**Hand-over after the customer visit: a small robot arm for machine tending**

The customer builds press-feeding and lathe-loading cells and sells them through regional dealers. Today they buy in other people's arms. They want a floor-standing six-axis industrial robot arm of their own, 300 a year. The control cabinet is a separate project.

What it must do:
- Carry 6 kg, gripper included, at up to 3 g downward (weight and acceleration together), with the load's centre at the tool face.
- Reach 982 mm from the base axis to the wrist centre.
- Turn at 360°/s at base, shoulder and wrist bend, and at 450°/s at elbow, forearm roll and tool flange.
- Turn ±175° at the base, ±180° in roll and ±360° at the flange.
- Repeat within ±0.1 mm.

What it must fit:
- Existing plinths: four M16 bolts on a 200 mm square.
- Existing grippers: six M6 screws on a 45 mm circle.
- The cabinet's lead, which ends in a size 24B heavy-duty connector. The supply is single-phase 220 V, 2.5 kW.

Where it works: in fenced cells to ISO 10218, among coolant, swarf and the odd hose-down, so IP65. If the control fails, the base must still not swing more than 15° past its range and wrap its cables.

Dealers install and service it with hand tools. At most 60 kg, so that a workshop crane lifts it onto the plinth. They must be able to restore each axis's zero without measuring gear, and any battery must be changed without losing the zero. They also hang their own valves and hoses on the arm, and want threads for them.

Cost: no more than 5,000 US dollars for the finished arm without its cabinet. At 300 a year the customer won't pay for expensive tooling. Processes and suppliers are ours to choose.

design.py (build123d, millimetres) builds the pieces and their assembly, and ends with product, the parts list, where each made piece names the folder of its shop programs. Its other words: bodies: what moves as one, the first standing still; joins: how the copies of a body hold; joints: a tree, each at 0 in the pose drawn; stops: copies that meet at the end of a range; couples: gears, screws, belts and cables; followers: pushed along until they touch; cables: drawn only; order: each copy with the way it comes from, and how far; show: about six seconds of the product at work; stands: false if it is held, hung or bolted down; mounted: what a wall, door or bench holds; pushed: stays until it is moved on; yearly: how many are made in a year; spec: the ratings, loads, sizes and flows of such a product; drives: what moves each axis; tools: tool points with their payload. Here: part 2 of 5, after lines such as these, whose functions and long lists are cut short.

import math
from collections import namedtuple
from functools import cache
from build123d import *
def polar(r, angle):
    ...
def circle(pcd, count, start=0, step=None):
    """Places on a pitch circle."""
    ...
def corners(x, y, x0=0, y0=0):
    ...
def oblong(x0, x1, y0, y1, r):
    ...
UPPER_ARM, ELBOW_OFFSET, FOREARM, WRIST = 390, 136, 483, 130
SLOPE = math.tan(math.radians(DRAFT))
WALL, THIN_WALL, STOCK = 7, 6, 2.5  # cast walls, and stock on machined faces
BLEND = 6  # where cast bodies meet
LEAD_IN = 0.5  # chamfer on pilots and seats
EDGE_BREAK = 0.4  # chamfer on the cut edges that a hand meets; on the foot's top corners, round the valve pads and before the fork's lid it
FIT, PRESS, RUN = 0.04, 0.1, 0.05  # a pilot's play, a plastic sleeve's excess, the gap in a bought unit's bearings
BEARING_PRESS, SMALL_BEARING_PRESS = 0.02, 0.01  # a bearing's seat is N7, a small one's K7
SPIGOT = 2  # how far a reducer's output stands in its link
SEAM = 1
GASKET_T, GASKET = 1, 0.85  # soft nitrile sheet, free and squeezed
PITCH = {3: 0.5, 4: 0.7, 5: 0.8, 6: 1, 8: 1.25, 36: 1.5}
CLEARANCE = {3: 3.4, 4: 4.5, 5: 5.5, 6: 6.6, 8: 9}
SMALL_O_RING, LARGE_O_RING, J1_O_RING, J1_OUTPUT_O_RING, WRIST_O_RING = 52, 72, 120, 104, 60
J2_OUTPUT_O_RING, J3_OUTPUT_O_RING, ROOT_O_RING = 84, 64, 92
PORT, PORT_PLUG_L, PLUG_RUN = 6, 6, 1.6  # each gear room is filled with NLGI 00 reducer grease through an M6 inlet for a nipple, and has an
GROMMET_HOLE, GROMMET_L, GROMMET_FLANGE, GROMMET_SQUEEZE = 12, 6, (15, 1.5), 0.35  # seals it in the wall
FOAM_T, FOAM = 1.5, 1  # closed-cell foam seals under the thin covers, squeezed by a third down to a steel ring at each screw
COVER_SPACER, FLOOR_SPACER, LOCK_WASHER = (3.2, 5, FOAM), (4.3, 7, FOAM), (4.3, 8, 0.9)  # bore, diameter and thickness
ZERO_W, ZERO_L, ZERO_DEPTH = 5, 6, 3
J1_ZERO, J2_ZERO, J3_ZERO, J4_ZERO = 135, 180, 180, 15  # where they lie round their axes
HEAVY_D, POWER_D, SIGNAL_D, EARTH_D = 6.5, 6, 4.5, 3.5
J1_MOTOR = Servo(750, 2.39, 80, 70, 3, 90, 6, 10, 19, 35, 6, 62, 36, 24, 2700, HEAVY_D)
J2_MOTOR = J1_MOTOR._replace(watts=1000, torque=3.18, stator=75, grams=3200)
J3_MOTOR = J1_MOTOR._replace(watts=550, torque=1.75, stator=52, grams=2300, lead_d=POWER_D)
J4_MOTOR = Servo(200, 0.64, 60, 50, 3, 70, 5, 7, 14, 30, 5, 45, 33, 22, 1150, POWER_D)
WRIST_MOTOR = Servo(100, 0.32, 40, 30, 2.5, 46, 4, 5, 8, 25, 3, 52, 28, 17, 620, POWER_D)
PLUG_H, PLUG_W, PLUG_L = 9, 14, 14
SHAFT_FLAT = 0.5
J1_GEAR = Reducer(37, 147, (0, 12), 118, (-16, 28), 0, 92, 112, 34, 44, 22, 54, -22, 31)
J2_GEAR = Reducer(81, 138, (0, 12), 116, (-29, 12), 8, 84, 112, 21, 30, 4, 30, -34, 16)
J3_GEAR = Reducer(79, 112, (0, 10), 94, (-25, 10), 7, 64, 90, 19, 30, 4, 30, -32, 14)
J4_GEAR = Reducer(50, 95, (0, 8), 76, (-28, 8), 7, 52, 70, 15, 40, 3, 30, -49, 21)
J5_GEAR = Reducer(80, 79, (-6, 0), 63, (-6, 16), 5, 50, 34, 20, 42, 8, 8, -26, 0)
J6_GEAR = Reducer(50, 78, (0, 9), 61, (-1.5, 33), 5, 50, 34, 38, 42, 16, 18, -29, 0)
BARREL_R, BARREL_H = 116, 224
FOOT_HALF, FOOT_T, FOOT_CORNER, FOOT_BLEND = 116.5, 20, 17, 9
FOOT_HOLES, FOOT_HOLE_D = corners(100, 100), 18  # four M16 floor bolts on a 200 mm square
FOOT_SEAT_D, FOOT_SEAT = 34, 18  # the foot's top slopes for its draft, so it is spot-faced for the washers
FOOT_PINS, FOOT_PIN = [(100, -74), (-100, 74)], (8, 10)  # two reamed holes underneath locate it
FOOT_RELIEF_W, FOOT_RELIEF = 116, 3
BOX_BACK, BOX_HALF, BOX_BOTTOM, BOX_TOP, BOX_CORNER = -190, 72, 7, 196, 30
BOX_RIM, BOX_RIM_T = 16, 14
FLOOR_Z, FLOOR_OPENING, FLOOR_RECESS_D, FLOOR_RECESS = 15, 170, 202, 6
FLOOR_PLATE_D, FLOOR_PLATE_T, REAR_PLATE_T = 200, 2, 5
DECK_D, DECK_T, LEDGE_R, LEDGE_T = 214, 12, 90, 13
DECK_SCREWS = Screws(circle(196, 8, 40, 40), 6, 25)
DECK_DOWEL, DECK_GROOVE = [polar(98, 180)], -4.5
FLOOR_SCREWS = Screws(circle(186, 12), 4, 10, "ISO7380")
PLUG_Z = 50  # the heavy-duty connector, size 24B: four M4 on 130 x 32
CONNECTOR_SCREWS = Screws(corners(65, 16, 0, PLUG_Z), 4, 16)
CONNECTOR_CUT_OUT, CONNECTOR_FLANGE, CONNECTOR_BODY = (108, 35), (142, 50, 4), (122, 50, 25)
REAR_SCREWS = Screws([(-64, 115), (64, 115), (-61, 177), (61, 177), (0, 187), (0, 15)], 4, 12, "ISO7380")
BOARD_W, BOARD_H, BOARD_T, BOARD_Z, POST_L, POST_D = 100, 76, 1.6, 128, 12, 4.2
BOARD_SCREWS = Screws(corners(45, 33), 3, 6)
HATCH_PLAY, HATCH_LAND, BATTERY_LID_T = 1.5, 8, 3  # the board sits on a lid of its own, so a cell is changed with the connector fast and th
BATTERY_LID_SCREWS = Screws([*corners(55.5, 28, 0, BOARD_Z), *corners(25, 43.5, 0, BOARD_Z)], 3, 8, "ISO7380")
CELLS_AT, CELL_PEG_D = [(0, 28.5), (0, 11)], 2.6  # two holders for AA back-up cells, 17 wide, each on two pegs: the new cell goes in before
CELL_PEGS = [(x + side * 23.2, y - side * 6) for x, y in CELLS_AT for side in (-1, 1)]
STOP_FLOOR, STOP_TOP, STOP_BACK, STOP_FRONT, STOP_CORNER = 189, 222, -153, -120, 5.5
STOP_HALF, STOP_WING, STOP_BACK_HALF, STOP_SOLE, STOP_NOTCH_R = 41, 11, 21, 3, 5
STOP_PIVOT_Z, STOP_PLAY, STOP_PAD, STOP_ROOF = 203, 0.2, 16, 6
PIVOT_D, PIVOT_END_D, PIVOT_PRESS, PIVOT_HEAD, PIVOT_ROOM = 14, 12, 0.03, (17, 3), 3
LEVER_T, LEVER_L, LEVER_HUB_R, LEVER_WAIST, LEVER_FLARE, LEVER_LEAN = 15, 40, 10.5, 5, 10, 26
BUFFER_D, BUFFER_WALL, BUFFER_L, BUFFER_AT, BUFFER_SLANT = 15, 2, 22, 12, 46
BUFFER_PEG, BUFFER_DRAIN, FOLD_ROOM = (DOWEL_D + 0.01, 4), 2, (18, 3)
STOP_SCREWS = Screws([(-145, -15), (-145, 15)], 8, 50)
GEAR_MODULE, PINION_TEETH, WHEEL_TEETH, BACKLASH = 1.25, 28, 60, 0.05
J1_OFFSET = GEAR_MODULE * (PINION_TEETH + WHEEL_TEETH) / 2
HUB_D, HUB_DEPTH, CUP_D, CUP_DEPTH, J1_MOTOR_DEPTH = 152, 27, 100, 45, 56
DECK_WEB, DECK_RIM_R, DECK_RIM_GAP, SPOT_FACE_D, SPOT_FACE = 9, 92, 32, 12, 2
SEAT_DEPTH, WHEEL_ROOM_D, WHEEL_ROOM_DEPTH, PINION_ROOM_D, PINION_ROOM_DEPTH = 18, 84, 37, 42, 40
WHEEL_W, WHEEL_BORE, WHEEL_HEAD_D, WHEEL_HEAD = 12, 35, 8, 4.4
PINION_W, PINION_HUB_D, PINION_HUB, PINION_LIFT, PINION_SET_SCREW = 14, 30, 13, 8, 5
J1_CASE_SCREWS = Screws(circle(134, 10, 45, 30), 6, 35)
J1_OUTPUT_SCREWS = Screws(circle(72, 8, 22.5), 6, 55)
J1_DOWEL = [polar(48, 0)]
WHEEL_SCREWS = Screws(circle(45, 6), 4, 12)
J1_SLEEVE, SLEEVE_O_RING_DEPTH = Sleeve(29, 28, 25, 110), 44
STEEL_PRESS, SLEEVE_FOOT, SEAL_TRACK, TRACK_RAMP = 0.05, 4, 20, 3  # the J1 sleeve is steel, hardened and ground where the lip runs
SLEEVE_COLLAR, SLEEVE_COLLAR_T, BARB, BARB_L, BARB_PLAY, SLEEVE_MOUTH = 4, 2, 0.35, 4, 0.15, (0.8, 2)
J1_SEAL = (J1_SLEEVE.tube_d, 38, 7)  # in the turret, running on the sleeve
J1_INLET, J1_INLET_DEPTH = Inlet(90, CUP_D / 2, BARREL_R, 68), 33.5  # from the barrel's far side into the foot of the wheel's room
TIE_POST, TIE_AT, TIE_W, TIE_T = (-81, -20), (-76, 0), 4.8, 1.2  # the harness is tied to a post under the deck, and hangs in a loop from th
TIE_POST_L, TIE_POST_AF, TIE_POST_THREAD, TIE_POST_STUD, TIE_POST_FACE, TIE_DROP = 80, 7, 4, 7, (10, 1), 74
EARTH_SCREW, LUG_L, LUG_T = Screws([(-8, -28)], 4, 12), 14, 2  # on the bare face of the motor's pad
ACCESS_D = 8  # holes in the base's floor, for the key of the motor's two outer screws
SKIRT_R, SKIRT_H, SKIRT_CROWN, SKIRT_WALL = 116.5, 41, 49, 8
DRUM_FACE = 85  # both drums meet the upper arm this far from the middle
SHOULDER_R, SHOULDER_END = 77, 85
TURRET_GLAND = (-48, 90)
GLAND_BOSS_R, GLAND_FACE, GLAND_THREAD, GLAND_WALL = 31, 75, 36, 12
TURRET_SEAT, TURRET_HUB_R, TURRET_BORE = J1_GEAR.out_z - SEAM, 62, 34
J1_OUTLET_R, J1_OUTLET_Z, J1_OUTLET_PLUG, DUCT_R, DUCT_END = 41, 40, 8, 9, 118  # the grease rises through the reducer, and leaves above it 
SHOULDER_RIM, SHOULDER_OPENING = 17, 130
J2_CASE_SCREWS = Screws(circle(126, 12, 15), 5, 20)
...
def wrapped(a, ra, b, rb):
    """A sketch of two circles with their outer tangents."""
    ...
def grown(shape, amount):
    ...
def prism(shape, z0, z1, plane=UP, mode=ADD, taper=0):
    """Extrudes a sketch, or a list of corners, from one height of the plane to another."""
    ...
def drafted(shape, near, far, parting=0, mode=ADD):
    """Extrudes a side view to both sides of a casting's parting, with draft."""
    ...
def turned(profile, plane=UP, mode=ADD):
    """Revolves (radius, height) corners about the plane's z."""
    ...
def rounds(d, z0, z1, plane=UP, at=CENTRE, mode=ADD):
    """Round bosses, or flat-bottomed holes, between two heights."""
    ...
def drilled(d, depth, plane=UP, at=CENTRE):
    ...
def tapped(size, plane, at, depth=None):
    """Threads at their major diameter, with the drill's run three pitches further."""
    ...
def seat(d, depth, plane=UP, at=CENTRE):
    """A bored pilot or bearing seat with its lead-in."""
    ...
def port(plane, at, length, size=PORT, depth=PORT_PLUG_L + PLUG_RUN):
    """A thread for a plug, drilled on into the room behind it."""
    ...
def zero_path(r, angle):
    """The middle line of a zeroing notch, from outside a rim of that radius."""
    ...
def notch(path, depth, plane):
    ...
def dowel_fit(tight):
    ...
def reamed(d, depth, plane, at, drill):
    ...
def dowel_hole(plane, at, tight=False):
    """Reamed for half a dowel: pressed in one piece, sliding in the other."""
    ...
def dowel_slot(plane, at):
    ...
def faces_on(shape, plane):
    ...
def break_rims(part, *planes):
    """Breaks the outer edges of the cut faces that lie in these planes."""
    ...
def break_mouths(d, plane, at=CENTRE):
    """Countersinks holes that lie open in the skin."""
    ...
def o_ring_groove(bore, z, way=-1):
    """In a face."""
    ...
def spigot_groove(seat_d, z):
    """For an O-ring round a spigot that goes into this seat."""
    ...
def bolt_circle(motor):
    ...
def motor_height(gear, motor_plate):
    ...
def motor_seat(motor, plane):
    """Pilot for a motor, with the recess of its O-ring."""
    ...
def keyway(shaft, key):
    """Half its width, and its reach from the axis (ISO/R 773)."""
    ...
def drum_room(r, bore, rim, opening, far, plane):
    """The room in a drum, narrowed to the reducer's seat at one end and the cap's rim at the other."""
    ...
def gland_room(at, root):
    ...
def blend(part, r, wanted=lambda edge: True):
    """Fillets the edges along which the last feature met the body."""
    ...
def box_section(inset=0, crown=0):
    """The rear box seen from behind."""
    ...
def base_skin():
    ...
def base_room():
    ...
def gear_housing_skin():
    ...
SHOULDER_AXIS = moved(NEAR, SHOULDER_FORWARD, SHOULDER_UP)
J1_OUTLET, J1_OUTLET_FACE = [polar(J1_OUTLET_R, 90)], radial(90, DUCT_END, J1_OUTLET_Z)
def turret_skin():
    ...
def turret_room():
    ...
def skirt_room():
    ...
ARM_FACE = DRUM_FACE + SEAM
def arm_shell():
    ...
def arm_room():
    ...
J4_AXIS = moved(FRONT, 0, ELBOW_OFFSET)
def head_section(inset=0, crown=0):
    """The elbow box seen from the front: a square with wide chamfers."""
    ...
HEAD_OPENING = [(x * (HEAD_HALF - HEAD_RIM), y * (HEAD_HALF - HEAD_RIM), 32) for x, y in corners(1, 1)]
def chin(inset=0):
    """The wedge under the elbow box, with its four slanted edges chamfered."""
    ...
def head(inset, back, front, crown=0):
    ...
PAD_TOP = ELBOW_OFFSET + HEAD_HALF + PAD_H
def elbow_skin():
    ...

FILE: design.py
@cache
def elbow_room():
    with BuildPart() as room:
        add(head(THIN_WALL, HEAD_BACK + HEAD_RIM_T, HEAD_FRONT - HEAD_WALL))
        prism(HEAD_OPENING, HEAD_BACK, 0, J4_AXIS)
        rounds(J4_GEAR.body_d - 2 * STOCK, 0, HEAD_FRONT, J4_AXIS)
        add(chin(THIN_WALL))
        prism(oblong(CHIN[3][0] + 24, CHIN[0][0] - 12, -34, 34, 6), CHIN[0][1] - 10, ELBOW_OFFSET)
        drum_room(ELBOW_R - THIN_WALL + 0.5, J3_GEAR.body_d, ELBOW_RIM, ELBOW_OPENING, ELBOW_END, NEAR)
        gland_room(ELBOW_GLAND, HEAD_HALF - 2 * THIN_WALL)
        for side in (-1, 1):
            rib = [(RIB_EDGE, -HEAD_FLAT + 8, 4), (RIB_EDGE, RIB_TOP, 8), (HEAD_HALF, RIB_TOP + 12), (HEAD_HALF, -HEAD_HALF), (HEAD_FLAT, -HEAD_HALF)]
            prism([(side * y, *rest) for y, *rest in rib][::-side], J4_PLATE_X + RIB_PAD, J4_PLATE_X + RIB_PAD + RIB_T, J4_AXIS, CUT)
        rounds(RIB_PAD_D, J4_PLATE_X - STOCK, J4_PLATE_X + RIB_PAD + 1, J4_AXIS, J4_PLATE_SCREWS.at, CUT)
        for y, z in BRACKET_SCREWS.at:
            lug = wrapped((y, z), BRACKET_LUG_D / 2, (math.copysign(HEAD_HALF, y), -HEAD_FLAT - 3), BRACKET_LUG_D / 2 + 2)
            prism(lug, BRACKET_X - STOCK, BRACKET_X + BRACKET_LUG_L, J4_AXIS, CUT)
        turned([(0, JACK_BOSS[1]), (JACK_BOSS[0] / 2, JACK_BOSS[1], 2), (JACK_BOSS[0] / 2 + 3, HEAD_HALF), (0, HEAD_HALF)], moved(UP, *JACK_AT, ELBOW_OFFSET), CUT)
    return room.part


def fork_plan(r):
    return wrapped((-FORK_LENGTH, 0), r, (0, 0), r)


NOSE = moved(FRONT, NOSE_BOSS_Y, 0, FORK_R + 0.5)


@cache
def forearm_skin():
    with BuildPart() as fork:
        drafted(fork_plan(FORK_R), FORK_NEAR, FORK_FAR)
        fillet([e for face in fork.faces().filter_by(Axis.Y) for e in face.edges()], FORK_EDGE)
        turned([(0, -9), (NOSE_BOSS_R + 5, -9), (NOSE_BOSS_R, 0), (0, 0)], NOSE)
        blend(fork, FORK_EDGE)
    bolted, run = ROOT_X + ROOT_T, -FORK_LENGTH - FORK_R - FLUTE_START
    with BuildPart() as flutes:
        for angle in (FLUTE_ANGLE, -FLUTE_ANGLE, 180 + FLUTE_ANGLE, 180 - FLUTE_ANGLE):
            rounds(2 * FLUTE_R, -3, run + FORK_R + 10, Plane((FLUTE_START, *polar(TUBE_R + FLUTE_R, angle)), z_dir=(run, *polar(-FLUTE_DEPTH, angle))))
        prism(fork_plan(FORK_R + 2.5), -FORK_FAR, FORK_NEAR, NEAR, CUT)
    with BuildPart() as skin:
        turned([(0, ROOT_X), (ROOT_D / 2, ROOT_X), (ROOT_D / 2, bolted), (ROOT_COLLAR_R, bolted), (ROOT_COLLAR_R, bolted + ROOT_COLLAR), (TUBE_R, bolted + ROOT_COLLAR + 3, 6),
                (TUBE_R, -FORK_LENGTH - WALL), (0, -FORK_LENGTH - WALL)], FRONT)
        add(fork.part)
        blend(skin, BLEND)
        add(flutes.part, mode=CUT)
    return skin.part


SIDES = ((NEAR, NEAR_WEB, FORK_NEAR), (FAR, FAR_WEB, FORK_FAR))  # each cheek's plane, web and rim


def tray_plan(boss=COVER_BOSS_R):
    with BuildSketch() as plan:
        add(fork_plan(TRAY_R))
        with Locations(*COVER_SCREWS.at):
            Circle(boss, mode=CUT)
    return plan.sketch


def root_plan(x0, z0):
    """The motors' room in the fork's root, in front of x0 and above z0."""
    with BuildSketch() as plan:
        add(fork_plan(MOTOR_ROOM_R))
        add(outline(oblong(x0, FORK_THROAT - THIN_WALL, z0, MOTOR_ROOM_TOP, 2)), mode=KEEP)
    return plan.sketch


@cache
def forearm_room():
    with BuildPart() as room:
        pilot = RING_SPIGOT_D / 2 - STOCK
        turned([(0, ROOT_X), (pilot, ROOT_X), (pilot, ROOT_X + 8), (TUBE_BORE[0], ROOT_X + 24, 8), (TUBE_BORE[1], 1 - FORK_LENGTH - MOTOR_ROOM_R), (TUBE_BORE[1], -FORK_LENGTH), (0, -FORK_LENGTH)], FRONT)
        prism(root_plan(-2 * FORK_LENGTH, -FORK_R), WALL - FAR_WEB, NEAR_WEB - WALL, NEAR)
        for plane, web, rim in SIDES:
            prism(tray_plan(), web + STOCK, rim, plane)
            prism(root_plan(*MOTOR_WINDOW), 0, web + STOCK, plane)
            prism(LEAD_WINDOW, 0, web + STOCK, plane)
        rounds(2 * TRAY_R + 2, FAR_WEB, SUPPORT_BOSS, FAR, mode=CUT)
        turned([(0, SUPPORT_BOSS), (TRAY_R - 2, SUPPORT_BOSS), (SUPPORT_MOUTH_D / 2, SUPPORT_MOUTH), (0, SUPPORT_MOUTH)], FAR, CUT)
        prism(oblong(FORK_THROAT, 2 * FORK_R, -FORK_GAP, FORK_GAP, 3), -FORK_R - 1, FORK_R + 1)
        rounds(J5_GEAR.body_d - 2 * STOCK, 0, FORK_NEAR, NEAR)
        rounds(SUPPORT_SHOULDER_D - 2 * STOCK, 0, FORK_FAR, FAR)
    return room.part


# ---------------------------------------------------------------- the castings, machined

BASE_TOP, BASE_BACK = UP.offset(BARREL_H), BACK.offset(-BOX_BACK)
MOTOR_PAD_FACE = moved(DOWN, J1_OFFSET, 0, J1_MOTOR_DEPTH)
TURRET_HUB = DOWN.offset(SPIGOT - TURRET_SEAT)
ACCESS_HOLES = [(x + J1_OFFSET, y) for x, y in bolt_circle(J1_MOTOR) if x > 0]
STOP_SIDE = [(STOP_FRONT, STOP_HALF, STOP_CORNER), (STOP_FRONT - STOP_WING, STOP_HALF, STOP_CORNER), (STOP_BACK, STOP_BACK_HALF, STOP_CORNER)]
STOP_PLAN = STOP_SIDE + [(x, -y, r) for x, y, r in reversed(STOP_SIDE)]
PIVOT_SEAT = oblong(STOP_BACK - PIVOT_HEAD[1] - PIVOT_ROOM, STOP_FRONT - STOP_WING, -PIVOT_HEAD[0] / 2 - PIVOT_ROOM, PIVOT_HEAD[0] / 2 + PIVOT_ROOM, STOP_CORNER)
J1_NOTCH, J2_NOTCH, J3_NOTCH, J4_NOTCH = zero_path(BARREL_R, J1_ZERO), zero_path(SHOULDER_R, J2_ZERO), zero_path(ELBOW_R, J3_ZERO), zero_path(RING_D / 2, J4_ZERO)
J5_NOTCH, J6_NOTCH = [(0, J5_ZERO[0]), (0, J5_ZERO[1])], zero_path(WRIST_HALF, J6_ZERO)


def inlet_wall(inlet, frame, z):
    """Where a grease inlet comes out of the casting, at height z of its reducer's frame."""
    return within(frame, radial(inlet.angle, inlet.wall_r, z))


J1_INLET_WALL, J1_INLET_SEAT = inlet_wall(J1_INLET, BASE_TOP, -J1_INLET_DEPTH), radial(J1_INLET.angle, J1_INLET.seat_r, -J1_INLET_DEPTH)
J2_INLET_WALL = inlet_wall(J2_INLET, SHOULDER_AXIS.offset(DRUM_FACE), motor_height(J2_GEAR, J2_PLATE) + CHANNEL_DEPTH)
J3_INLET_WALL = inlet_wall(J3_INLET, NEAR.offset(DRUM_FACE), motor_height(J3_GEAR, J3_PLATE) + CHANNEL_DEPTH)
GROMMET_DRILL = WALL + 3


def grommet_hole(wall):
    drilled(GROMMET_HOLE, GROMMET_DRILL + 1, wall.offset(1))


def stop_seat():
    return grown(STOP_PLAN, STOP_PLAY / 2)


def make_base():
    with BuildPart() as base:
        add(base_skin())
        add(base_room(), mode=CUT)
        break_rims(base, BASE_TOP, BASE_BACK)
        seat(DECK_D, DECK_T, BASE_TOP)
        tapped(DECK_SCREWS.size, BASE_TOP.offset(-DECK_T), DECK_SCREWS.at, LEDGE_T + 4)
        dowel_hole(BASE_TOP.offset(-DECK_T), DECK_DOWEL, tight=True)
        Box(FOOT_RELIEF_W, 3 * FOOT_HALF, 2 * FOOT_RELIEF, mode=CUT)
        Box(3 * FOOT_HALF, FOOT_RELIEF_W, 2 * FOOT_RELIEF, mode=CUT)
        rounds(FLOOR_RECESS_D, 0, FLOOR_RECESS, mode=CUT)
        break_rims(base, DOWN)
        reliefs = [edge for face in faces_on(base, DOWN.offset(-FOOT_RELIEF)) for edge in face.edges()]
        chamfer([edge for edge in reliefs if max(edge.center().X, abs(edge.center().Y)) > FOOT_HALF - 1], EDGE_BREAK)
        tapped(FLOOR_SCREWS.size, DOWN.offset(-FLOOR_RECESS), FLOOR_SCREWS.at)
        rounds(ACCESS_D, 0, FLOOR_Z, at=ACCESS_HOLES, mode=CUT)
        rounds(FOOT_HOLE_D, 0, FOOT_T + 3, at=FOOT_HOLES, mode=CUT)
        rounds(FOOT_SEAT_D, FOOT_SEAT, FOOT_T + FOOT_BLEND, at=FOOT_HOLES, mode=CUT)
        break_mouths(FOOT_HOLE_D, UP.offset(FOOT_SEAT), FOOT_HOLES)
        reamed(*FOOT_PIN, DOWN, FOOT_PINS, FOOT_PIN[0] - 0.2)
        prism(stop_seat(), STOP_FLOOR, BARREL_H, mode=CUT)
        prism(PIVOT_SEAT, STOP_FLOOR, BARREL_H, mode=CUT)
        grommet_hole(J1_INLET_WALL)
        rounds(STOP_SCREWS.size, STOP_FLOOR - STOP_PAD - 1, STOP_FLOOR, at=STOP_SCREWS.at, mode=CUT)
        notch(J1_NOTCH, ZERO_L, BASE_TOP)
        tapped(REAR_SCREWS.size, BASE_BACK, REAR_SCREWS.at + CONNECTOR_SCREWS.at)
    return base.part

def make_gear_housing():
    with BuildPart() as housing:
        add(gear_housing_skin())
        seat(J1_GEAR.body_d, SEAT_DEPTH)
        rounds(WHEEL_ROOM_D, 0, -WHEEL_ROOM_DEPTH, mode=CUT)
        rounds(J1_SLEEVE.seat_d, 0, -J1_MOTOR_DEPTH, mode=CUT)
        spigot_groove(J1_SLEEVE.seat_d, -SLEEVE_O_RING_DEPTH)
        motor_seat(J1_MOTOR, MOTOR_PAD_FACE)
        rounds(PINION_ROOM_D, 0, -PINION_ROOM_DEPTH, MOTOR_PAD_FACE, mode=CUT)
        tapped(J1_MOTOR.bolt, MOTOR_PAD_FACE, bolt_circle(J1_MOTOR), 2 * J1_MOTOR.bolt)
        tapped(EARTH_SCREW.size, DOWN.offset(J1_MOTOR_DEPTH), EARTH_SCREW.at)
        rounds(PORT, 0, WHEEL_ROOM_D / 2 - J1_INLET.seat_r - 1, J1_INLET_SEAT, mode=CUT)
        rounds(TIE_POST_FACE[0], DECK_WEB - TIE_POST_FACE[1], HUB_DEPTH, DOWN, [TIE_POST], CUT)
        rounds(TIE_POST_THREAD, 0, DECK_WEB, DOWN, [TIE_POST], CUT)
        spigot_groove(DECK_D, DECK_GROOVE)
        rounds(CLEARANCE[6], 0, -HUB_DEPTH, at=DECK_SCREWS.at + J1_CASE_SCREWS.at, mode=CUT)
        rounds(SPOT_FACE_D, SPOT_FACE - HUB_DEPTH, -J1_MOTOR_DEPTH, at=J1_CASE_SCREWS.at, mode=CUT)
        dowel_hole(DOWN.offset(DECK_T), DECK_DOWEL)
    return housing.part


def drum_ends(axis, gear, rim, case_screws, end, opening, cap_screws):
    """A reducer's seat at the near end of a drum, and a cap's at the far one."""
    near, far = axis.offset(DRUM_FACE), flipped(axis).offset(end)
    seat(gear.body_d, rim + 3, near)
    tapped(case_screws.size, near, case_screws.at, 2 * case_screws.size)
    seat(opening, CAP_RIM + 4, far)
    tapped(cap_screws.size, far, cap_screws.at)


def gland_thread(at):
    rounds(GLAND_THREAD, GLAND_FACE - GLAND_WALL - 1, GLAND_FACE, NEAR, [at], CUT)


def make_turret():
    with BuildPart() as turret:
        add(turret_skin())
        add([turret_room(), skirt_room()], mode=CUT)
        break_rims(turret, SHOULDER_AXIS.offset(DRUM_FACE), flipped(SHOULDER_AXIS).offset(SHOULDER_END))
        rounds(2 * TURRET_HUB_R + 4, 0, STOCK, TURRET_HUB, mode=CUT)
        seat(J1_GEAR.out_d, SPIGOT, TURRET_HUB)
        rounds(TURRET_BORE, 0, SKIRT_CROWN + 1, mode=CUT)
        seat(J1_SEAL[1], J1_SEAL[2], TURRET_HUB.offset(-SPIGOT))
        notch(J1_NOTCH, -ZERO_L, UP)
        notch(J2_NOTCH, ZERO_L, SHOULDER_AXIS.offset(DRUM_FACE))
        tapped(J1_OUTPUT_SCREWS.size, TURRET_HUB.offset(-SPIGOT), J1_OUTPUT_SCREWS.at, SKIRT_CROWN - TURRET_SEAT + 2.5)
        dowel_slot(TURRET_HUB.offset(-SPIGOT), J1_DOWEL)
        drum_ends(SHOULDER_AXIS, J2_GEAR, SHOULDER_RIM, J2_CASE_SCREWS, SHOULDER_END, SHOULDER_OPENING, SHOULDER_CAP_SCREWS)
        gland_thread(TURRET_GLAND)
        drilled(PORT - PITCH[PORT], J1_OUTLET_Z - TURRET_SEAT, TURRET_HUB.offset(-SPIGOT), [(x, -y) for x, y in J1_OUTLET])
        port(J1_OUTLET_FACE, CENTRE, DUCT_END - J1_OUTLET_R, J1_OUTLET_PLUG, J1_OUTLET_PLUG + PLUG_RUN)
        grommet_hole(J2_INLET_WALL)
    return turret.part


EYES = ((LOW_EYE, J2_GEAR, J2_ARM_SCREWS, J2_DOWEL), (HIGH_EYE, J3_GEAR, J3_ARM_SCREWS, J3_DOWEL))
EYE_OUTLETS, EYE_NOTCHES = {LOW_EYE: J2_OUTLET, HIGH_EYE: J3_OUTLET}, {LOW_EYE: J2_NOTCH, HIGH_EYE: J3_NOTCH}


def eye_floor(eye, gear):
    """The face inside an eye of the upper arm on which the reducer's output lies; its y points down."""
    return moved(FAR, 0, -eye.up, -DRUM_FACE - gear.out_z)


def make_upper_arm():
    with BuildPart() as arm:
        add(arm_shell())
        add(arm_room(), mode=CUT)
        for eye, gear, screws, dowel in EYES:
            axis, floor = moved(NEAR, 0, eye.up), eye_floor(eye, gear)
            rounds(2 * eye.seat_r + 4, eye.seat, eye.seat + STOCK, axis, mode=CUT)
            rounds(eye.cup_d, SPIGOT, gear.out_z, floor, mode=CUT)
            seat(gear.out_d, SPIGOT, floor.offset(SPIGOT))
            rounds(CLEARANCE[screws.size], DRUM_FACE, eye.seat, axis, screws.at, CUT)
            dowel_slot(floor, [(x, -y) for x, y in dowel])
            rounds(PORT, DRUM_FACE, eye.seat, axis, EYE_OUTLETS[eye], CUT)
            notch(EYE_NOTCHES[eye], -ZERO_L, axis.offset(ARM_FACE))
        for out, up in ARM_BOSSES:
            tapped(ARM_BOSS_THREAD, NEAR.offset(out), [(side * ARM_BOSS_PITCH / 2, up) for side in (-1, 1)], ARM_BOSS_DEPTH)
    return arm.part


HEAD_FRONT_FACE, HEAD_BACK_FACE = J4_AXIS.offset(HEAD_FRONT), moved(BACK, 0, ELBOW_OFFSET, -HEAD_BACK)
HEAD_TOP, HEAD_SIDE = UP.offset(ELBOW_OFFSET + HEAD_HALF), moved(FAR, GAUGE_AT[0], -ELBOW_OFFSET - GAUGE_AT[1], HEAD_HALF)
PAD_MOUTHS, JACK_MOUTH = UP.offset(PAD_TOP - STOCK), HEAD_TOP.offset(-JACK_AT[1] * SLOPE)  # the pads are milled flat; the draft lowers the jack's mouth


def make_elbow_housing():
    with BuildPart() as elbow:
        add(elbow_skin())
        add(elbow_room(), mode=CUT)
        break_rims(elbow, NEAR.offset(DRUM_FACE), FAR.offset(ELBOW_END), HEAD_FRONT_FACE, HEAD_BACK_FACE)
        drum_ends(NEAR, J3_GEAR, ELBOW_RIM, J3_CASE_SCREWS, ELBOW_END, ELBOW_OPENING, ELBOW_CAP_SCREWS)
        seat(J4_GEAR.body_d, HEAD_WALL + 1, HEAD_FRONT_FACE)
        tapped(J4_CASE_SCREWS.size, HEAD_FRONT_FACE, J4_CASE_SCREWS.at, HEAD_WALL + 2)
        tapped(ELBOW_COVER_SCREWS.size, HEAD_BACK_FACE, ELBOW_COVER_SCREWS.at)
        prism(corners(PAD_L, PAD_L), 0, STOCK + 1, PAD_MOUTHS, CUT)
        tapped(PAD_THREAD, PAD_MOUTHS, PAD_HOLES, PAD_THREAD_DEPTH)
        rounds(RIB_PAD_D + 1, J4_PLATE_X - STOCK, J4_PLATE_X, J4_AXIS, J4_PLATE_SCREWS.at, CUT)
        rounds(J4_PLATE_SCREWS.size, J4_PLATE_X, J4_PLATE_X + RIB_PAD + RIB_T, J4_AXIS, J4_PLATE_SCREWS.at, CUT)
        rounds(BRACKET_FACE_D, BRACKET_X - STOCK, BRACKET_X, J4_AXIS, BRACKET_SCREWS.at, CUT)
        rounds(BRACKET_SCREWS.size, BRACKET_X, BRACKET_X + BRACKET_LUG_L, J4_AXIS, BRACKET_SCREWS.at, CUT)
        rounds(JACK_SCREW[0], 0, JACK_BOSS[1] - HEAD_HALF, HEAD_TOP, [JACK_AT], CUT)
        rounds(GAUGE_PLUG, 0, -THIN_WALL - 1, HEAD_SIDE, mode=CUT)
        break_mouths(PAD_THREAD, PAD_MOUTHS, PAD_HOLES)
        break_mouths(JACK_SCREW[0], JACK_MOUTH, [JACK_AT])
        break_mouths(GAUGE_PLUG, HEAD_SIDE)
        notch(J3_NOTCH, ZERO_L, NEAR.offset(DRUM_FACE))
        notch(J4_NOTCH, ZERO_L, HEAD_FRONT_FACE)
        gland_thread(ELBOW_GLAND)
        grommet_hole(J3_INLET_WALL)
    return elbow.part


ROOT_FACE = BACK.offset(-ROOT_X)
WRIST_PLATE_HOLES = shifted(WRIST_PLATE_SCREWS.at, *WRIST_MOTOR_AT)
SUPPORT_END = SUPPORT_AT + SUPPORT_BEARING[2]


def make_forearm():
    with BuildPart() as forearm:
        add(forearm_skin())
        add(forearm_room(), mode=CUT)
        break_rims(forearm, ROOT_FACE, FRONT.offset(ROOT_X + ROOT_T))
        seat(RING_SPIGOT_D, RING_SPIGOT + 1, ROOT_FACE)
        rounds(CLEARANCE[ROOT_SCREWS.size], 0, -ROOT_T, ROOT_FACE, ROOT_SCREWS.at, CUT)
        dowel_hole(ROOT_FACE, [(-x, y) for x, y in ROOT_DOWEL])
        for plane, web, rim in SIDES:
            prism(PLATE_SEAT, web, web + STOCK, plane, CUT)
            prism(MOTOR_WAY, web, rim, plane, CUT)
            tapped(WRIST_PLATE_SCREWS.size, plane.offset(web), WRIST_PLATE_HOLES, WALL + 2)
            tapped(COVER_SCREWS.size, plane.offset(rim), COVER_SCREWS.at)
        rounds(J5_SEAT_D, NEAR_WEB, NEAR_WEB + STOCK, NEAR, mode=CUT)
        seat(J5_GEAR.body_d, NEAR_WEB, NEAR.offset(NEAR_WEB))
        tapped(J5_CASE_SCREWS.size, NEAR.offset(NEAR_WEB), J5_CASE_SCREWS.at)
        seat(SUPPORT_BEARING[1] - BEARING_PRESS, SUPPORT_MOUTH - SUPPORT_AT, FAR.offset(SUPPORT_MOUTH))
        rounds(SUPPORT_SHOULDER_D, 0, SUPPORT_AT, FAR, mode=CUT)
        rounds(SNAP_GROOVE_D, SUPPORT_END, SUPPORT_END + SNAP_GROOVE, FAR, mode=CUT)
        prism(FORK_LID_RECESS, FORK_LID_SEAT, FORK_R + 1, mode=CUT)
        for window in FORK_WINDOWS:
            prism(window, MOTOR_ROOM_TOP - 0.5, FORK_R, mode=CUT)
        tapped(FORK_LID_SCREWS.size, UP.offset(FORK_LID_SEAT), FORK_LID_SCREWS.at, FORK_LID_THREAD)
        drilled(*NOSE_HOLE, NOSE)
        break_mouths(NOSE_HOLE[0], NOSE)
        notch(J5_NOTCH, J5_ZERO[2] - FORK_R, UP.offset(J5_ZERO[2]))
    return forearm.part


# ---------------------------------------------------------------- milled and turned pieces

WRIST_PLAN = oblong(-WRIST_HALF, WRIST_HALF, -WRIST_HALF, WRIST_HALF, WRIST_CORNER)
WRIST_FOOT = DOWN.offset(-WRIST_BOTTOM)


def make_wrist_body():
    with BuildPart() as wrist:
        prism(WRIST_PLAN, WRIST_BOTTOM, WRIST_TOP)
        break_rims(wrist, WRIST_FOOT, UP.offset(WRIST_TOP))
        rounds(WRIST_ROOM_D, WRIST_ROOM_FLOOR, WRIST_TOP, mode=CUT)
        o_ring_groove(WRIST_O_RING, WRIST_TOP)
        tapped(WRIST_LID_SCREWS.size, UP.offset(WRIST_TOP), WRIST_LID_SCREWS.at)
        seat(J6_GEAR.body_d, -WRIST_BOTTOM - WRIST_HALF, WRIST_FOOT)
        tapped(J6_CASE_SCREWS.size, WRIST_FOOT, J6_CASE_SCREWS.at)
        for plane in (FAR, DOWN):
            seat(CARTRIDGE_NOSE_D, NOSE_SEAT, plane.offset(WRIST_HALF))
            tapped(CARTRIDGE_SCREWS.size, plane.offset(WRIST_HALF), CARTRIDGE_SCREWS.at)
        seat(J5_GEAR.out_d, SPIGOT, NEAR.offset(WRIST_HALF))
        rounds(CARTRIDGE_NOSE_D - 2, 0, WRIST_HALF - WRIST_WALL, NEAR, mode=CUT)
        rounds(CLEARANCE[J5_OUTPUT_SCREWS.size], 0, WRIST_HALF, NEAR, J5_OUTPUT_SCREWS.at, CUT)
        tapped(GREASE_PLUG, FRONT.offset(WRIST_HALF), [(0, GREASE_Z)])
        port(BACK.offset(WRIST_HALF), WRIST_PORTS, WRIST_HALF - WRIST_ROOM_D / 2 + 1)
        notch(J5_NOTCH, ZERO_DEPTH, UP.offset(WRIST_TOP))
        notch(J6_NOTCH, ZERO_L, WRIST_FOOT)
    return wrist.part


def cap_profile(size, opening):
    (d, t), spigot = size, (opening - CAP_PLAY) / 2
    return [(0, t - CAP_SKIN), (spigot - CAP_SKIN, t - CAP_SKIN), (spigot - CAP_SKIN, -CAP_SPIGOT), (spigot - LEAD_IN, -CAP_SPIGOT), (spigot, LEAD_IN - CAP_SPIGOT), (spigot, 0),
            (d / 2, 0), (d / 2, t - CAP_EDGE), (d / 2 - CAP_EDGE, t), (0, t)]


def cap(size, opening, screws):
    with BuildPart() as piece:
        turned(cap_profile(size, opening))
        spigot_groove(opening, CAP_GROOVE)
        for place in screws.at:
            prism(wrapped(place, CAP_NOTCH / 2, Vector(place) * 1.2, CAP_NOTCH / 2), CAP_SEAT, size[1], mode=CUT)
        rounds(CLEARANCE[screws.size], 0, CAP_SEAT, at=screws.at, mode=CUT)
    return piece.part


def make_shoulder_cap():
    return cap(SHOULDER_CAP, SHOULDER_OPENING, SHOULDER_CAP_SCREWS)


def make_elbow_cap():
    return cap(ELBOW_CAP, ELBOW_OPENING, ELBOW_CAP_SCREWS)


def plate_profile(size):
    r, spigot = (size.d - FIT) / 2, (size.spigot_d - FIT) / 2
    step = [(r, SPIGOT - size.t), (spigot, SPIGOT - size.t)] if spigot < r else []
    return [(size.bore / 2, 0), (r, 0), *step, (spigot, LEAD_IN - size.t), (spigot - LEAD_IN, -size.t), (size.bore / 2, -size.t)]


def plate_rim(inlet):
    """Where the cross hole for the grease enters a motor plate."""
    return radial(-inlet.angle, inlet.seat_r, -CHANNEL_DEPTH)


def on_plate(place):
    """A place of the reducer's frame, seen from the motor's side."""
    return place[0], -place[1]


def motor_plate(size, motor, screws, inlet, posts=()):
    """Between a cycloidal reducer and its motor; origin in the motor's side. The motor comes out through its bore with the input gear on the shaft."""
    with BuildPart() as plate:
        turned(plate_profile(size))
        motor_seat(motor, UP)
        rounds(motor.bolt, 0, -size.t, at=bolt_circle(motor), mode=CUT)
        rounds(CLEARANCE[screws.size], 0, -size.t, at=screws.at, mode=CUT)
        if size.sunk:
            rounds(PLATE_HEAD_D, 0, -size.sunk, at=screws.at, mode=CUT)
        if posts:
            tapped(TIE_POST_THREAD, UP, posts, TIE_POST_STUD + PLUG_RUN)
        tapped(PORT, plate_rim(inlet), CENTRE, PORT_PLUG_L + PLUG_RUN)
        drilled(CHANNEL_D, (size.d - size.bore) / 2 + 1, plate_rim(inlet))
    return plate.part


def make_j2_motor_plate():
    return motor_plate(J2_PLATE, J2_MOTOR, J2_PLATE_SCREWS, J2_INLET, [on_plate(J2_POST)])


def make_j3_motor_plate():
    return motor_plate(J3_PLATE, J3_MOTOR, J3_PLATE_SCREWS, J3_INLET)


RING_FLOOR = J4_GEAR.out_z - SEAM


def make_j4_ring():
    spigot, top = (RING_SPIGOT_D - RING_PLAY) / 2, RING_T + RING_SPIGOT
    with BuildPart() as ring:
        turned([(0, 0), (RING_D / 2, 0), (RING_D / 2, RING_T), (spigot, RING_T), (spigot, top - LEAD_IN), (spigot - LEAD_IN, top), (0, top)])
        break_rims(ring, DOWN, UP.offset(RING_T))
        seat(RING_CUP_D, RING_FLOOR - SPIGOT, DOWN)
        seat(J4_GEAR.out_d, SPIGOT, DOWN.offset(SPIGOT - RING_FLOOR))
        rounds(J4_SLEEVE.seat_d, 0, top, mode=CUT)
        o_ring_groove(ROOT_O_RING, RING_T)
        notch(J4_NOTCH, -ZERO_L, UP)
        rounds(CLEARANCE[RING_SCREWS.size], 0, top, at=RING_SCREWS.at, mode=CUT)
        rounds(TIE_POST_THREAD, 0, top, at=[RING_POST], mode=CUT)
        tapped(ROOT_SCREWS.size, UP.offset(RING_T), ROOT_SCREWS.at, 2 * ROOT_SCREWS.size)
        dowel_hole(UP.offset(RING_T), ROOT_DOWEL, tight=True)
    return ring.part


def make_tool_flange():
    r = FLANGE_D / 2
    with BuildPart() as flange:
        turned([(TOOL_PILOT / 2, 0), (r - LEAD_IN, 0), (r, LEAD_IN), (r, FLANGE_T - LEAD_IN), (r - LEAD_IN, FLANGE_T), (TOOL_PILOT / 2, FLANGE_T)])
        seat(J6_GEAR.out_d, SPIGOT, DOWN)
        rounds(CLEARANCE[FLANGE_SCREWS.size], 0, FLANGE_T, at=FLANGE_SCREWS.at, mode=CUT)
        rounds(FLANGE_HEAD_D, FLANGE_T - FLANGE_HEAD, FLANGE_T, at=FLANGE_SCREWS.at, mode=CUT)
        rounds(TOOL_THREAD, 0, FLANGE_T, at=TOOL_HOLES, mode=CUT)
        notch(zero_path(r, FLANGE_NOTCH_AT), -FLANGE_T, UP)
        dowel_hole(UP.offset(FLANGE_T), TOOL_PIN)
    return flange.part


def sleeve_profile(size, collar, seat):
    """A thin tube with flared mouths that guards the harness: pressed in up to its collar, until its barb springs out behind the seat."""
    d, tube, bore, length = size
    tight, free, rim = (d + PRESS) / 2, tube / 2, d / 2 + SLEEVE_COLLAR / 2
    barb, (flare, mouth) = collar - seat - BARB_PLAY, SLEEVE_MOUTH
    low = [(free, 0), (free, barb - BARB_L / 2), (d / 2 + BARB, barb - LEAD_IN), (d / 2 + BARB, barb), (tight, barb)]
    inside = [(bore / 2 + flare, length), (bore / 2, length - mouth), (bore / 2, mouth)]
    return [(bore / 2 + flare, 0), *low, (tight, collar), (rim, collar), (rim, collar + SLEEVE_COLLAR_T), *inside]


J4_SLEEVE_PROFILE = sleeve_profile(J4_SLEEVE, J4_SLEEVE.length - SLEEVE_COLLAR_T, RING_T + RING_SPIGOT - RING_FLOOR)


def j1_sleeve_profile(stock=0):
    """From its lower mouth: lead-in, press seat, collar, tube, the lip seal's track, and the flared bore."""
    (d, track, bore, length), (flare, mouth) = J1_SLEEVE, SLEEVE_MOUTH
    tight, rim, collar, run = (d + STEEL_PRESS) / 2, (d + SLEEVE_COLLAR) / 2, SLEEVE_FOOT + J1_MOTOR_DEPTH - WHEEL_ROOM_DEPTH, length - SEAL_TRACK
    return [(bore / 2 + flare, 0), (track / 2, 0), (tight, SLEEVE_FOOT), (tight, collar), (rim, collar), (rim, collar + SLEEVE_COLLAR_T), (d / 2, collar + SLEEVE_COLLAR_T), (d / 2, run - TRACK_RAMP),
            (track / 2 + stock, run), (track / 2 + stock, length - 1), (track / 2 + stock - 0.3, length), (bore / 2 + flare, length), (bore / 2, length - mouth), (bore / 2, mouth)]


def make_j1_sleeve():
    with BuildPart() as sleeve:
        turned(j1_sleeve_profile())
    return sleeve.part


def make_j4_sleeve():
    with BuildPart() as sleeve:
        turned(J4_SLEEVE_PROFILE)
    return sleeve.part


def flank(module, teeth, thin, radii):
    """Half the angle of a 20 degree involute tooth at each radius."""
    pitch, involute = module * teeth / 2, lambda a: math.tan(a) - a
    base = pitch * math.cos(math.radians(20))
    return [math.degrees((math.pi * module / 2 - thin) / (2 * pitch) + involute(math.radians(20)) - involute(math.acos(min(base / r, 1)))) for r in radii]


def spur(teeth):
    """A sketch of a spur gear, with a tooth on its x axis."""
    pitch = GEAR_MODULE * teeth / 2
    radii = [pitch + GEAR_MODULE * k for k in (-1.25, -0.8, 0, 0.5, 1)]
    side = list(zip(radii, flank(GEAR_MODULE, teeth, BACKLASH, radii)))
    with BuildSketch() as gear:
        with BuildLine():
            for k in range(teeth):
                middle, step = k * 360 / teeth, 360 / teeth
                up, down = [polar(r, middle - a) for r, a in side], [polar(r, middle + a) for r, a in reversed(side)]
                Spline(up)
                Line(up[-1], down[0])
                Spline(down)
                Line(down[-1], polar(side[0][0], middle + step - side[0][1]))
        make_face()
    return gear.sketch


RADIAL = Plane((0, 0, 0), x_dir=(0, 0, 1), z_dir=(-1, 0, 0))  # set screws and flats lie on a hub's -x side, keys on its +x side


def cut_keyway(shaft, key, z0, z1):
    half, reach = keyway(shaft, key)
    prism([(0, -half), (reach, -half), (reach, half), (0, half)], z0, z1, mode=CUT)


def add_key(shaft, key, z0, z1):
    """The key that comes with a bought shaft."""
    half, reach = keyway(shaft, key)
    prism([(0, 0.02 - half), (reach - 0.3, 0.02 - half), (reach - 0.3, half - 0.02), (0, half - 0.02)], z0, z1)

def cut_flat(d, z0, z1):
    prism([(-d, -d), (SHAFT_FLAT - d / 2, -d), (SHAFT_FLAT - d / 2, d), (-d, d)], z0, z1, mode=CUT)


def make_j1_pinion():
    with BuildPart() as pinion:
        rounds(PINION_HUB_D, 0, PINION_HUB)
        prism(spur(PINION_TEETH), PINION_HUB, PINION_HUB + PINION_W)
        rounds(J1_MOTOR.shaft, 0, PINION_HUB + PINION_W, mode=CUT)
        cut_keyway(J1_MOTOR.shaft, J1_MOTOR.key, 0, PINION_HUB + PINION_W)
        rounds(PINION_SET_SCREW, 0, PINION_HUB_D, RADIAL, [(PINION_HUB / 2, 0)], CUT)
    return pinion.part


def make_j1_wheel():
    with BuildPart() as wheel:
        prism(spur(WHEEL_TEETH), 0, WHEEL_W)
        rounds(WHEEL_BORE, 0, WHEEL_W, mode=CUT)
        rounds(CLEARANCE[WHEEL_SCREWS.size], 0, WHEEL_W, at=WHEEL_SCREWS.at, mode=CUT)
        rounds(WHEEL_HEAD_D, 0, WHEEL_HEAD, at=WHEEL_SCREWS.at, mode=CUT)
    return wheel.part


BEARING_END = BEARING_AT[1] + SHAFT_BEARING[2]


def cartridge_profile():
    nose, body = (CARTRIDGE_NOSE_D - FIT) / 2, (SUPPORT_BEARING[0] - CARTRIDGE_FLOAT) / 2
    return [(CARTRIDGE_BORE / 2, CARTRIDGE_NOSE), (nose - LEAD_IN, CARTRIDGE_NOSE), (nose, CARTRIDGE_NOSE + LEAD_IN), (nose, WRIST_HALF), (body - LEAD_IN, WRIST_HALF),
            (body, WRIST_HALF + 3 * LEAD_IN), (body, CARTRIDGE_END), (CARTRIDGE_BORE / 2, CARTRIDGE_END)]


def make_cartridge():
    with BuildPart() as cartridge:
        turned(cartridge_profile())
        seat(SHAFT_BEARING[1] - SMALL_BEARING_PRESS, BEARING_END - CARTRIDGE_NOSE, DOWN.offset(-CARTRIDGE_NOSE))
        rounds(CLIP_D, BEARING_AT[0] - CLIP_GROOVE, BEARING_AT[0], mode=CUT)
        spigot_groove(CARTRIDGE_NOSE_D, CARTRIDGE_GROOVE)
        rounds(CLEARANCE[CARTRIDGE_SCREWS.size], WRIST_HALF, CARTRIDGE_END, at=CARTRIDGE_SCREWS.at, mode=CUT)
    return cartridge.part


SPACER_AT = MITRE_BACK + SHIM[2]
SHAFT_COLLAR_AT = BEARING_AT[0] + SHAFT_BEARING[2]  # the collar lies between the bearings, and takes the wave generator's thrust both ways
JOURNALS = ((SPACER_AT + JOURNAL_SET_BACK, SHAFT_COLLAR_AT), (BEARING_AT[1], SHAFT_PULLEY - JOURNAL_SET_BACK))


def shaft_profile(stock=0):
    """From the gear's end: its seat, a journal, the collar, the journal with the lip seal's track, and the pulley's seat."""
    end, journal, collar = SHAFT_END_D / 2 - 0.01, JOURNAL_D / 2 + stock, SHAFT_COLLAR_D / 2
    ((start, inner), (outer, step)), lead = JOURNALS, LEAD_IN + stock
    return [(0, SHAFT_START), (end - LEAD_IN, SHAFT_START), (end, SHAFT_START + LEAD_IN), (end, start), (journal - lead, start), (journal, start + lead), (journal, inner), (collar, inner),
            (collar, outer), (journal, outer), (journal, step - lead), (journal - lead, step), (end, step), (end, SHAFT_END - LEAD_IN), (end - LEAD_IN, SHAFT_END), (0, SHAFT_END)]


KEY_SEAT = flipped(RADIAL).offset(SHAFT_END_D / 2 - SHAFT_KEY_DEPTH)


def key_plan(z=0):
    half = (SHAFT_KEY_L - SHAFT_KEY) / 2
    return wrapped((z - half, 0), SHAFT_KEY / 2, (z + half, 0), SHAFT_KEY / 2)


def make_bevel_shaft():
    with BuildPart() as shaft:
        turned(shaft_profile())
        for z in SHAFT_KEYS_AT:
            prism(key_plan(z), 0, SHAFT_KEY, KEY_SEAT, CUT)
        tapped(WAVE_SCREW.size, UP.offset(SHAFT_END), WAVE_SCREW.at, WAVE_THREAD)
    return shaft.part


SPACER = (SHAFT_COLLAR_D, SHAFT_BEARING[0] + 0.2, BEARING_AT[0] - SPACER_AT)  # between the gear's shim and the first bearing


def make_bearing_spacer():
    with BuildPart() as spacer:
        rounds(SPACER[0], 0, SPACER[2])
        rounds(SPACER[1], 0, SPACER[2], mode=CUT)
    return spacer.part


STOP_FACE = moved(FRONT, 0, STOP_PIVOT_Z, STOP_FRONT)  # looks at the barrel, from the lever's pivot
STOP_NOTCH = LEVER_T + STOP_PLAY
PIVOT_L = STOP_FRONT - STOP_BACK - LEVER_T


def buffer_seat(side, rise=0):
    """Looks along a buffer, from its foot. The lever, leaning that way, lies on the inner edge of its mouth."""
    edge = Vector(LEVER_WAIST, BUFFER_AT).rotate(Axis.Z, -LEVER_LEAN - LEVER_FLARE)
    across, along = (Vector(way).rotate(Axis.Z, -BUFFER_SLANT) for way in ((0, 1), (-1, 0)))
    foot = edge + across * BUFFER_D / 2 + along * (rise - BUFFER_L)
    return within(STOP_FACE, Plane((side * foot.X, foot.Y, -LEVER_T / 2), x_dir=(0, 0, 1), z_dir=(side * along.X, along.Y, 0)))


BUFFERS = [buffer_seat(side) for side in (-1, 1)]
FOLDS = [tuple(STOP_FACE.to_local_coords(buffer_seat(side, BUFFER_L / 2).origin))[:2] for side in (-1, 1)]


def stop_notch():
    """The room in which the lever swings, between the two slanted seats of the buffers."""
    foot, sole, top = STOP_FACE.to_local_coords(BUFFERS[1].origin), STOP_FLOOR + STOP_SOLE - STOP_PIVOT_Z, LEVER_L - STOP_NOTCH_R
    side = [(foot.X + (y - foot.Y) * math.tan(math.radians(BUFFER_SLANT)), y) for y in (sole, top)]
    return [(*side[0], STOP_NOTCH_R), side[1], (-side[1][0], top), (-side[0][0], sole, STOP_NOTCH_R)]


def make_stop_block():
    with BuildPart() as stop:
        prism(STOP_PLAN, STOP_FLOOR, STOP_TOP)
        prism(stop_notch(), 0, -STOP_NOTCH, STOP_FACE, CUT)
        rounds(FOLD_ROOM[0], -STOP_NOTCH, -STOP_NOTCH - FOLD_ROOM[1], STOP_FACE, FOLDS, CUT)
        rounds(PIVOT_D, -STOP_NOTCH, STOP_BACK - STOP_FRONT, STOP_FACE, mode=CUT)
        rounds(CLEARANCE[STOP_SCREWS.size], STOP_FLOOR, STOP_TOP, at=STOP_SCREWS.at, mode=CUT)
        for foot in BUFFERS:
            rounds(dowel_fit(True), 0, -BUFFER_PEG[1] - 1, foot, mode=CUT)
    return stop.part


def pivot_profile():
    """From the end that is pressed into the lever; origin under the head."""
    (head_d, head_h), end, journal, tip = PIVOT_HEAD, (PIVOT_END_D + PIVOT_PRESS) / 2, (PIVOT_D - RUN) / 2, STOP_BACK - STOP_FRONT
    return [(0, tip), (end - LEAD_IN, tip), (end, tip + LEAD_IN), (end, -PIVOT_L), (journal, -PIVOT_L), (journal, 0), (head_d / 2, 0), (head_d / 2, head_h), (0, head_h)]


def make_stop_pivot():
    with BuildPart() as pin:
        turned(pivot_profile())
    return pin.part


def buffer_profile():
    """From the peg that is pressed into the block; origin in its foot."""
    (peg_d, peg_l), r = BUFFER_PEG, BUFFER_D / 2
    return [(0, -peg_l), (peg_d / 2 - LEAD_IN, -peg_l), (peg_d / 2, LEAD_IN - peg_l), (peg_d / 2, 0), (r, 0), (r, BUFFER_L), (r - BUFFER_WALL, BUFFER_L), (r - BUFFER_WALL, BUFFER_WALL), (0, BUFFER_WALL)]


BUFFER_DRAIN_AT = radial(90, BUFFER_D / 2, BUFFER_WALL + BUFFER_DRAIN)


def make_stop_buffer():
    with BuildPart() as buffer:
        turned(buffer_profile())
        rounds(BUFFER_DRAIN, 0, -BUFFER_D, BUFFER_DRAIN_AT, mode=CUT)
    return buffer.part


# ---------------------------------------------------------------- plates, covers and gaskets


def plate(shape, t, screws=(), windows=(), bores=()):
    """A flat piece with clearance holes for sets of screws, windows, and (diameter, places) bores."""
    with BuildPart() as piece:
        prism(shape, 0, t)
        for window in windows:
            prism(window, 0, t, mode=CUT)
        for d, at in [(CLEARANCE[s.size], s.at) for s in screws] + list(bores):
            rounds(d, 0, t, at=at, mode=CUT)
    return piece.part


def disc(d):
    with BuildSketch() as sketch:
        Circle(d / 2)
    return sketch.sketch


def slots(screws, way):
    """Slots in which a motor plate slides to tighten its belt."""
    r, half = CLEARANCE[screws.size] / 2, Vector(way) * TENSION / 2
    return [wrapped(Vector(place) - half, r, Vector(place) + half, r) for place in screws.at]


BOARD_POSTS = shifted(BOARD_SCREWS.at, 0, BOARD_Z)
HATCH, BATTERY_LID = (oblong(-BOARD_W / 2 - more, BOARD_W / 2 + more, BOARD_Z - BOARD_H / 2 - more, BOARD_Z + BOARD_H / 2 + more, more + 0.5) for more in (HATCH_PLAY, HATCH_PLAY + HATCH_LAND))


def make_rear_plate():
    w, h = CONNECTOR_CUT_OUT
    cut_out = oblong(-w / 2, w / 2, PLUG_Z - h / 2, PLUG_Z + h / 2, 2)
    return plate(box_section(1.5), REAR_PLATE_T, [REAR_SCREWS, CONNECTOR_SCREWS], [cut_out, HATCH], [(BATTERY_LID_SCREWS.size, BATTERY_LID_SCREWS.at)])


def make_battery_lid():
    return plate(BATTERY_LID, BATTERY_LID_T, [BATTERY_LID_SCREWS], bores=[(POST_D, BOARD_POSTS)])


def make_battery_gasket():
    return plate(BATTERY_LID, GASKET_T, [BATTERY_LID_SCREWS], [HATCH])


def make_rear_gasket():
    return plate(box_section(1.5), GASKET_T, [REAR_SCREWS, CONNECTOR_SCREWS], [box_section(BOX_RIM)])


def make_floor_plate():
    return plate(disc(FLOOR_PLATE_D), FLOOR_PLATE_T, [FLOOR_SCREWS])


def make_floor_gasket():
    return plate(disc(FLOOR_PLATE_D), FOAM_T, windows=[disc(FLOOR_OPENING)], bores=[(FLOOR_SPACER[1], FLOOR_SCREWS.at)])


def make_elbow_cover():
    return plate(head_section(0.8), ELBOW_COVER_T, [ELBOW_COVER_SCREWS])


def make_elbow_gasket():
    return plate(head_section(0.8), GASKET_T, [ELBOW_COVER_SCREWS], [HEAD_OPENING])


def cover_plan():
    with BuildSketch() as shape:
        add(fork_plan(COVER_R))
        with Locations(*COVER_SCREWS.at[4:]):
            Circle(COVER_EAR)
        fillet([v for v in shape.vertices() if 0.1 < abs(v.Y) < 2 * COVER_EAR], COVER_EAR)
    return shape.sketch


def make_side_cover():
    return plate(cover_plan(), COVER_T, [COVER_SCREWS])


def make_side_gasket():
    return plate(cover_plan(), FOAM_T, windows=[tray_plan(FOAM_TAB)], bores=[(COVER_SPACER[1], COVER_SCREWS.at)])


def make_fork_lid():
    return plate(FORK_LID, LID_T, [FORK_LID_SCREWS])


def make_fork_gasket():
    return plate(FORK_LID, FOAM_T, windows=FORK_WINDOWS, bores=[(COVER_SPACER[1], FORK_LID_SCREWS.at)])


def make_wrist_lid():
    over_notch = wrapped(J5_NOTCH[0], ZERO_W / 2 + 0.5, J5_NOTCH[1], ZERO_W / 2 + 0.5)
    return plate(WRIST_PLAN, LID_T, [WRIST_LID_SCREWS], [over_notch])


def make_stop_lever():
    side = [Vector(LEVER_WAIST, along).rotate(Axis.Z, -LEVER_FLARE) for along in (0, LEVER_L)]
    with BuildSketch() as shape:
        Circle(LEVER_HUB_R)
        add(outline([(side[0].X, side[0].Y), (side[1].X, side[1].Y, 3), (-side[1].X, side[1].Y, 3), (-side[0].X, side[0].Y)]))
        fillet([v for v in shape.vertices() if 0 < v.Y < LEVER_HUB_R], 2)
    return plate(shape.sketch, LEVER_T, bores=[(PIVOT_END_D, CENTRE)])


def make_lifting_bar():
    (back, front), r = LIFT_SCREWS.at, LIFT_BAR_W / 2
    return plate(wrapped(back, r, front, r), LIFT_BAR_T, [LIFT_SCREWS], bores=[(LIFT_THREAD[0], [LIFT_EYE_AT])])


WRIST_TIE_R = WRIST_BUNDLE_R + POWER_D / 2 + 0.3
TAB_AT = COUPLING_AT[0] + COUPLING[0] / 2


def make_coupling_bracket():
    """A bar from lug to lug, an upright for the coupling, and a notched tab for the cable tie."""
    (y, z), half, bar = COUPLING_AT, COUPLING[0] / 2, BRACKET_SCREWS.at
    with BuildSketch() as shape:
        add(wrapped(bar[0], BRACKET_LUG_D / 2, bar[1], BRACKET_LUG_D / 2))
        add(outline(oblong(y - half, y + half, bar[0][1], COUPLING_SCREWS.at[1][1] + 5, 3)))
        add(outline(corners(TAB_NECK, WRIST_TIE_R, TAB_AT + TAB_HEAD / 2, z)))
        add(outline(oblong(TAB_AT + TAB_NECK, TAB_AT + TAB_NECK + TAB_HEAD, z - WRIST_TIE_R - TAB_EAR, z + WRIST_TIE_R + TAB_EAR, 1)))
    return plate(shape.sketch, BRACKET_T, [BRACKET_SCREWS], bores=[(COUPLING_SCREWS.size, COUPLING_SCREWS.at)])


J4_MOTOR_HOLES = shifted(bolt_circle(J4_MOTOR), 0, -J4_DROP)


def make_j4_motor_plate():
    low, half, way = -J4_DROP - J4_MOTOR.frame / 2 - 1, J4_MOTOR.frame / 2 + 1, J4_SLEEVE.seat_d / 2 + 3
    (_, under), (_, over) = J4_PLATE_SCREWS.at[1:3]
    side = [(half, low, 5), (half, under - 20, 8), (J4_PLATE_HALF, under - 7, 6), (J4_PLATE_HALF, over + 7, 6), (J4_PLATE_EAR, J4_PLATE_TOP, 4), (way, J4_PLATE_TOP, 2), (way, -way, way - 1)]
    shape = side + [(-x, y, r) for x, y, r in reversed(side)]
    return plate(shape, J4_PLATE_T, [], slots(J4_PLATE_SCREWS, (0, 1)), [(J4_MOTOR.pilot + PILOT_PLAY, [(0, -J4_DROP)]), (J4_MOTOR.bolt, J4_MOTOR_HOLES)])


def make_wrist_motor_plate():
    half = WRIST_MOTOR.frame / 2
    shape = [(-half, -36, 3), (half, -36, 3), (half, half, 4), (-half, half, 9)]
    return plate(shape, WRIST_PLATE_T, [], slots(WRIST_PLATE_SCREWS, (1, 0)), [(WRIST_MOTOR.pilot + PILOT_PLAY, CENTRE), (WRIST_MOTOR.bolt, bolt_circle(WRIST_MOTOR))])


BOARD_HOLE_D = 3.2


def make_encoder_board():
    return plate(corners(BOARD_W / 2, BOARD_H / 2), BOARD_T, bores=[(BOARD_HOLE_D, BOARD_SCREWS.at), (CELL_PEG_D, CELL_PEGS)])


# ---------------------------------------------------------------- bought units


def motor_section(motor, relieved):
    """The square frame, with its corners rounded off, and hollowed for the screws behind the flange."""
    with BuildSketch() as section:
        Rectangle(motor.frame, motor.frame)
        Circle(motor.frame * 0.66, mode=KEEP)
        if relieved:
            for x, y in circle(motor.pcd, 4, 45):
                add(wrapped((x, y), motor.bolt * 0.75 + 1, (1.5 * x, 1.5 * y), motor.bolt * 0.75 + 1), mode=CUT)
    return section.sketch


def motor_length(motor):
    return motor.stator + motor.brake + motor.encoder


def plug_heights(motor):
    """Of the plug for power and brake, and of the encoder's."""
    return PLUG_L - motor.stator, motor.encoder / 2 - motor_length(motor)


def plug(motor, z):
    prism(oblong(-motor.frame / 2 - PLUG_H, 5 - motor.frame / 2, -PLUG_W / 2, PLUG_W / 2, 1.5), z - PLUG_L / 2, z + PLUG_L / 2)


@cache
def make_stator(motor):
    with BuildPart() as piece:
        prism(motor_section(motor, False), -motor.flange, 0)
        prism(motor_section(motor, True), -motor.stator, -motor.flange)
        rounds(motor.pilot, 0, motor.pilot_h)
        plug(motor, plug_heights(motor)[0])
        rounds(CLEARANCE[motor.bolt], -motor.flange, 0, at=bolt_circle(motor), mode=CUT)
        rounds(motor.shaft + 2 * RUN, -motor.stator, motor.pilot_h, mode=CUT)
        rounds(motor.frame / 2 + 1, 6 - motor.stator - RUN, RUN - motor.flange - 4, mode=CUT)
    return piece.part


@cache
def make_brake(motor):
    back = -motor.stator - motor.brake
    with BuildPart() as piece:
        prism(motor_section(motor, True), back, -motor.stator)
        rounds(motor.shaft + 1, back, -motor.stator, mode=CUT)
        rounds(motor.frame * 0.6 + 1, -motor.stator - 11, -motor.stator - 6, mode=CUT)
    return piece.part


@cache
def make_encoder(motor):
    back, front = -motor_length(motor), -motor.stator - motor.brake
    with BuildPart() as piece:
        turned([(0, back), (motor.frame / 2 - 1, back, 3), (motor.frame / 2 - 1, front), (0, front)])
        plug(motor, plug_heights(motor)[1])
        rounds(motor.frame * 0.6, back + 3, front, mode=CUT)
    return piece.part
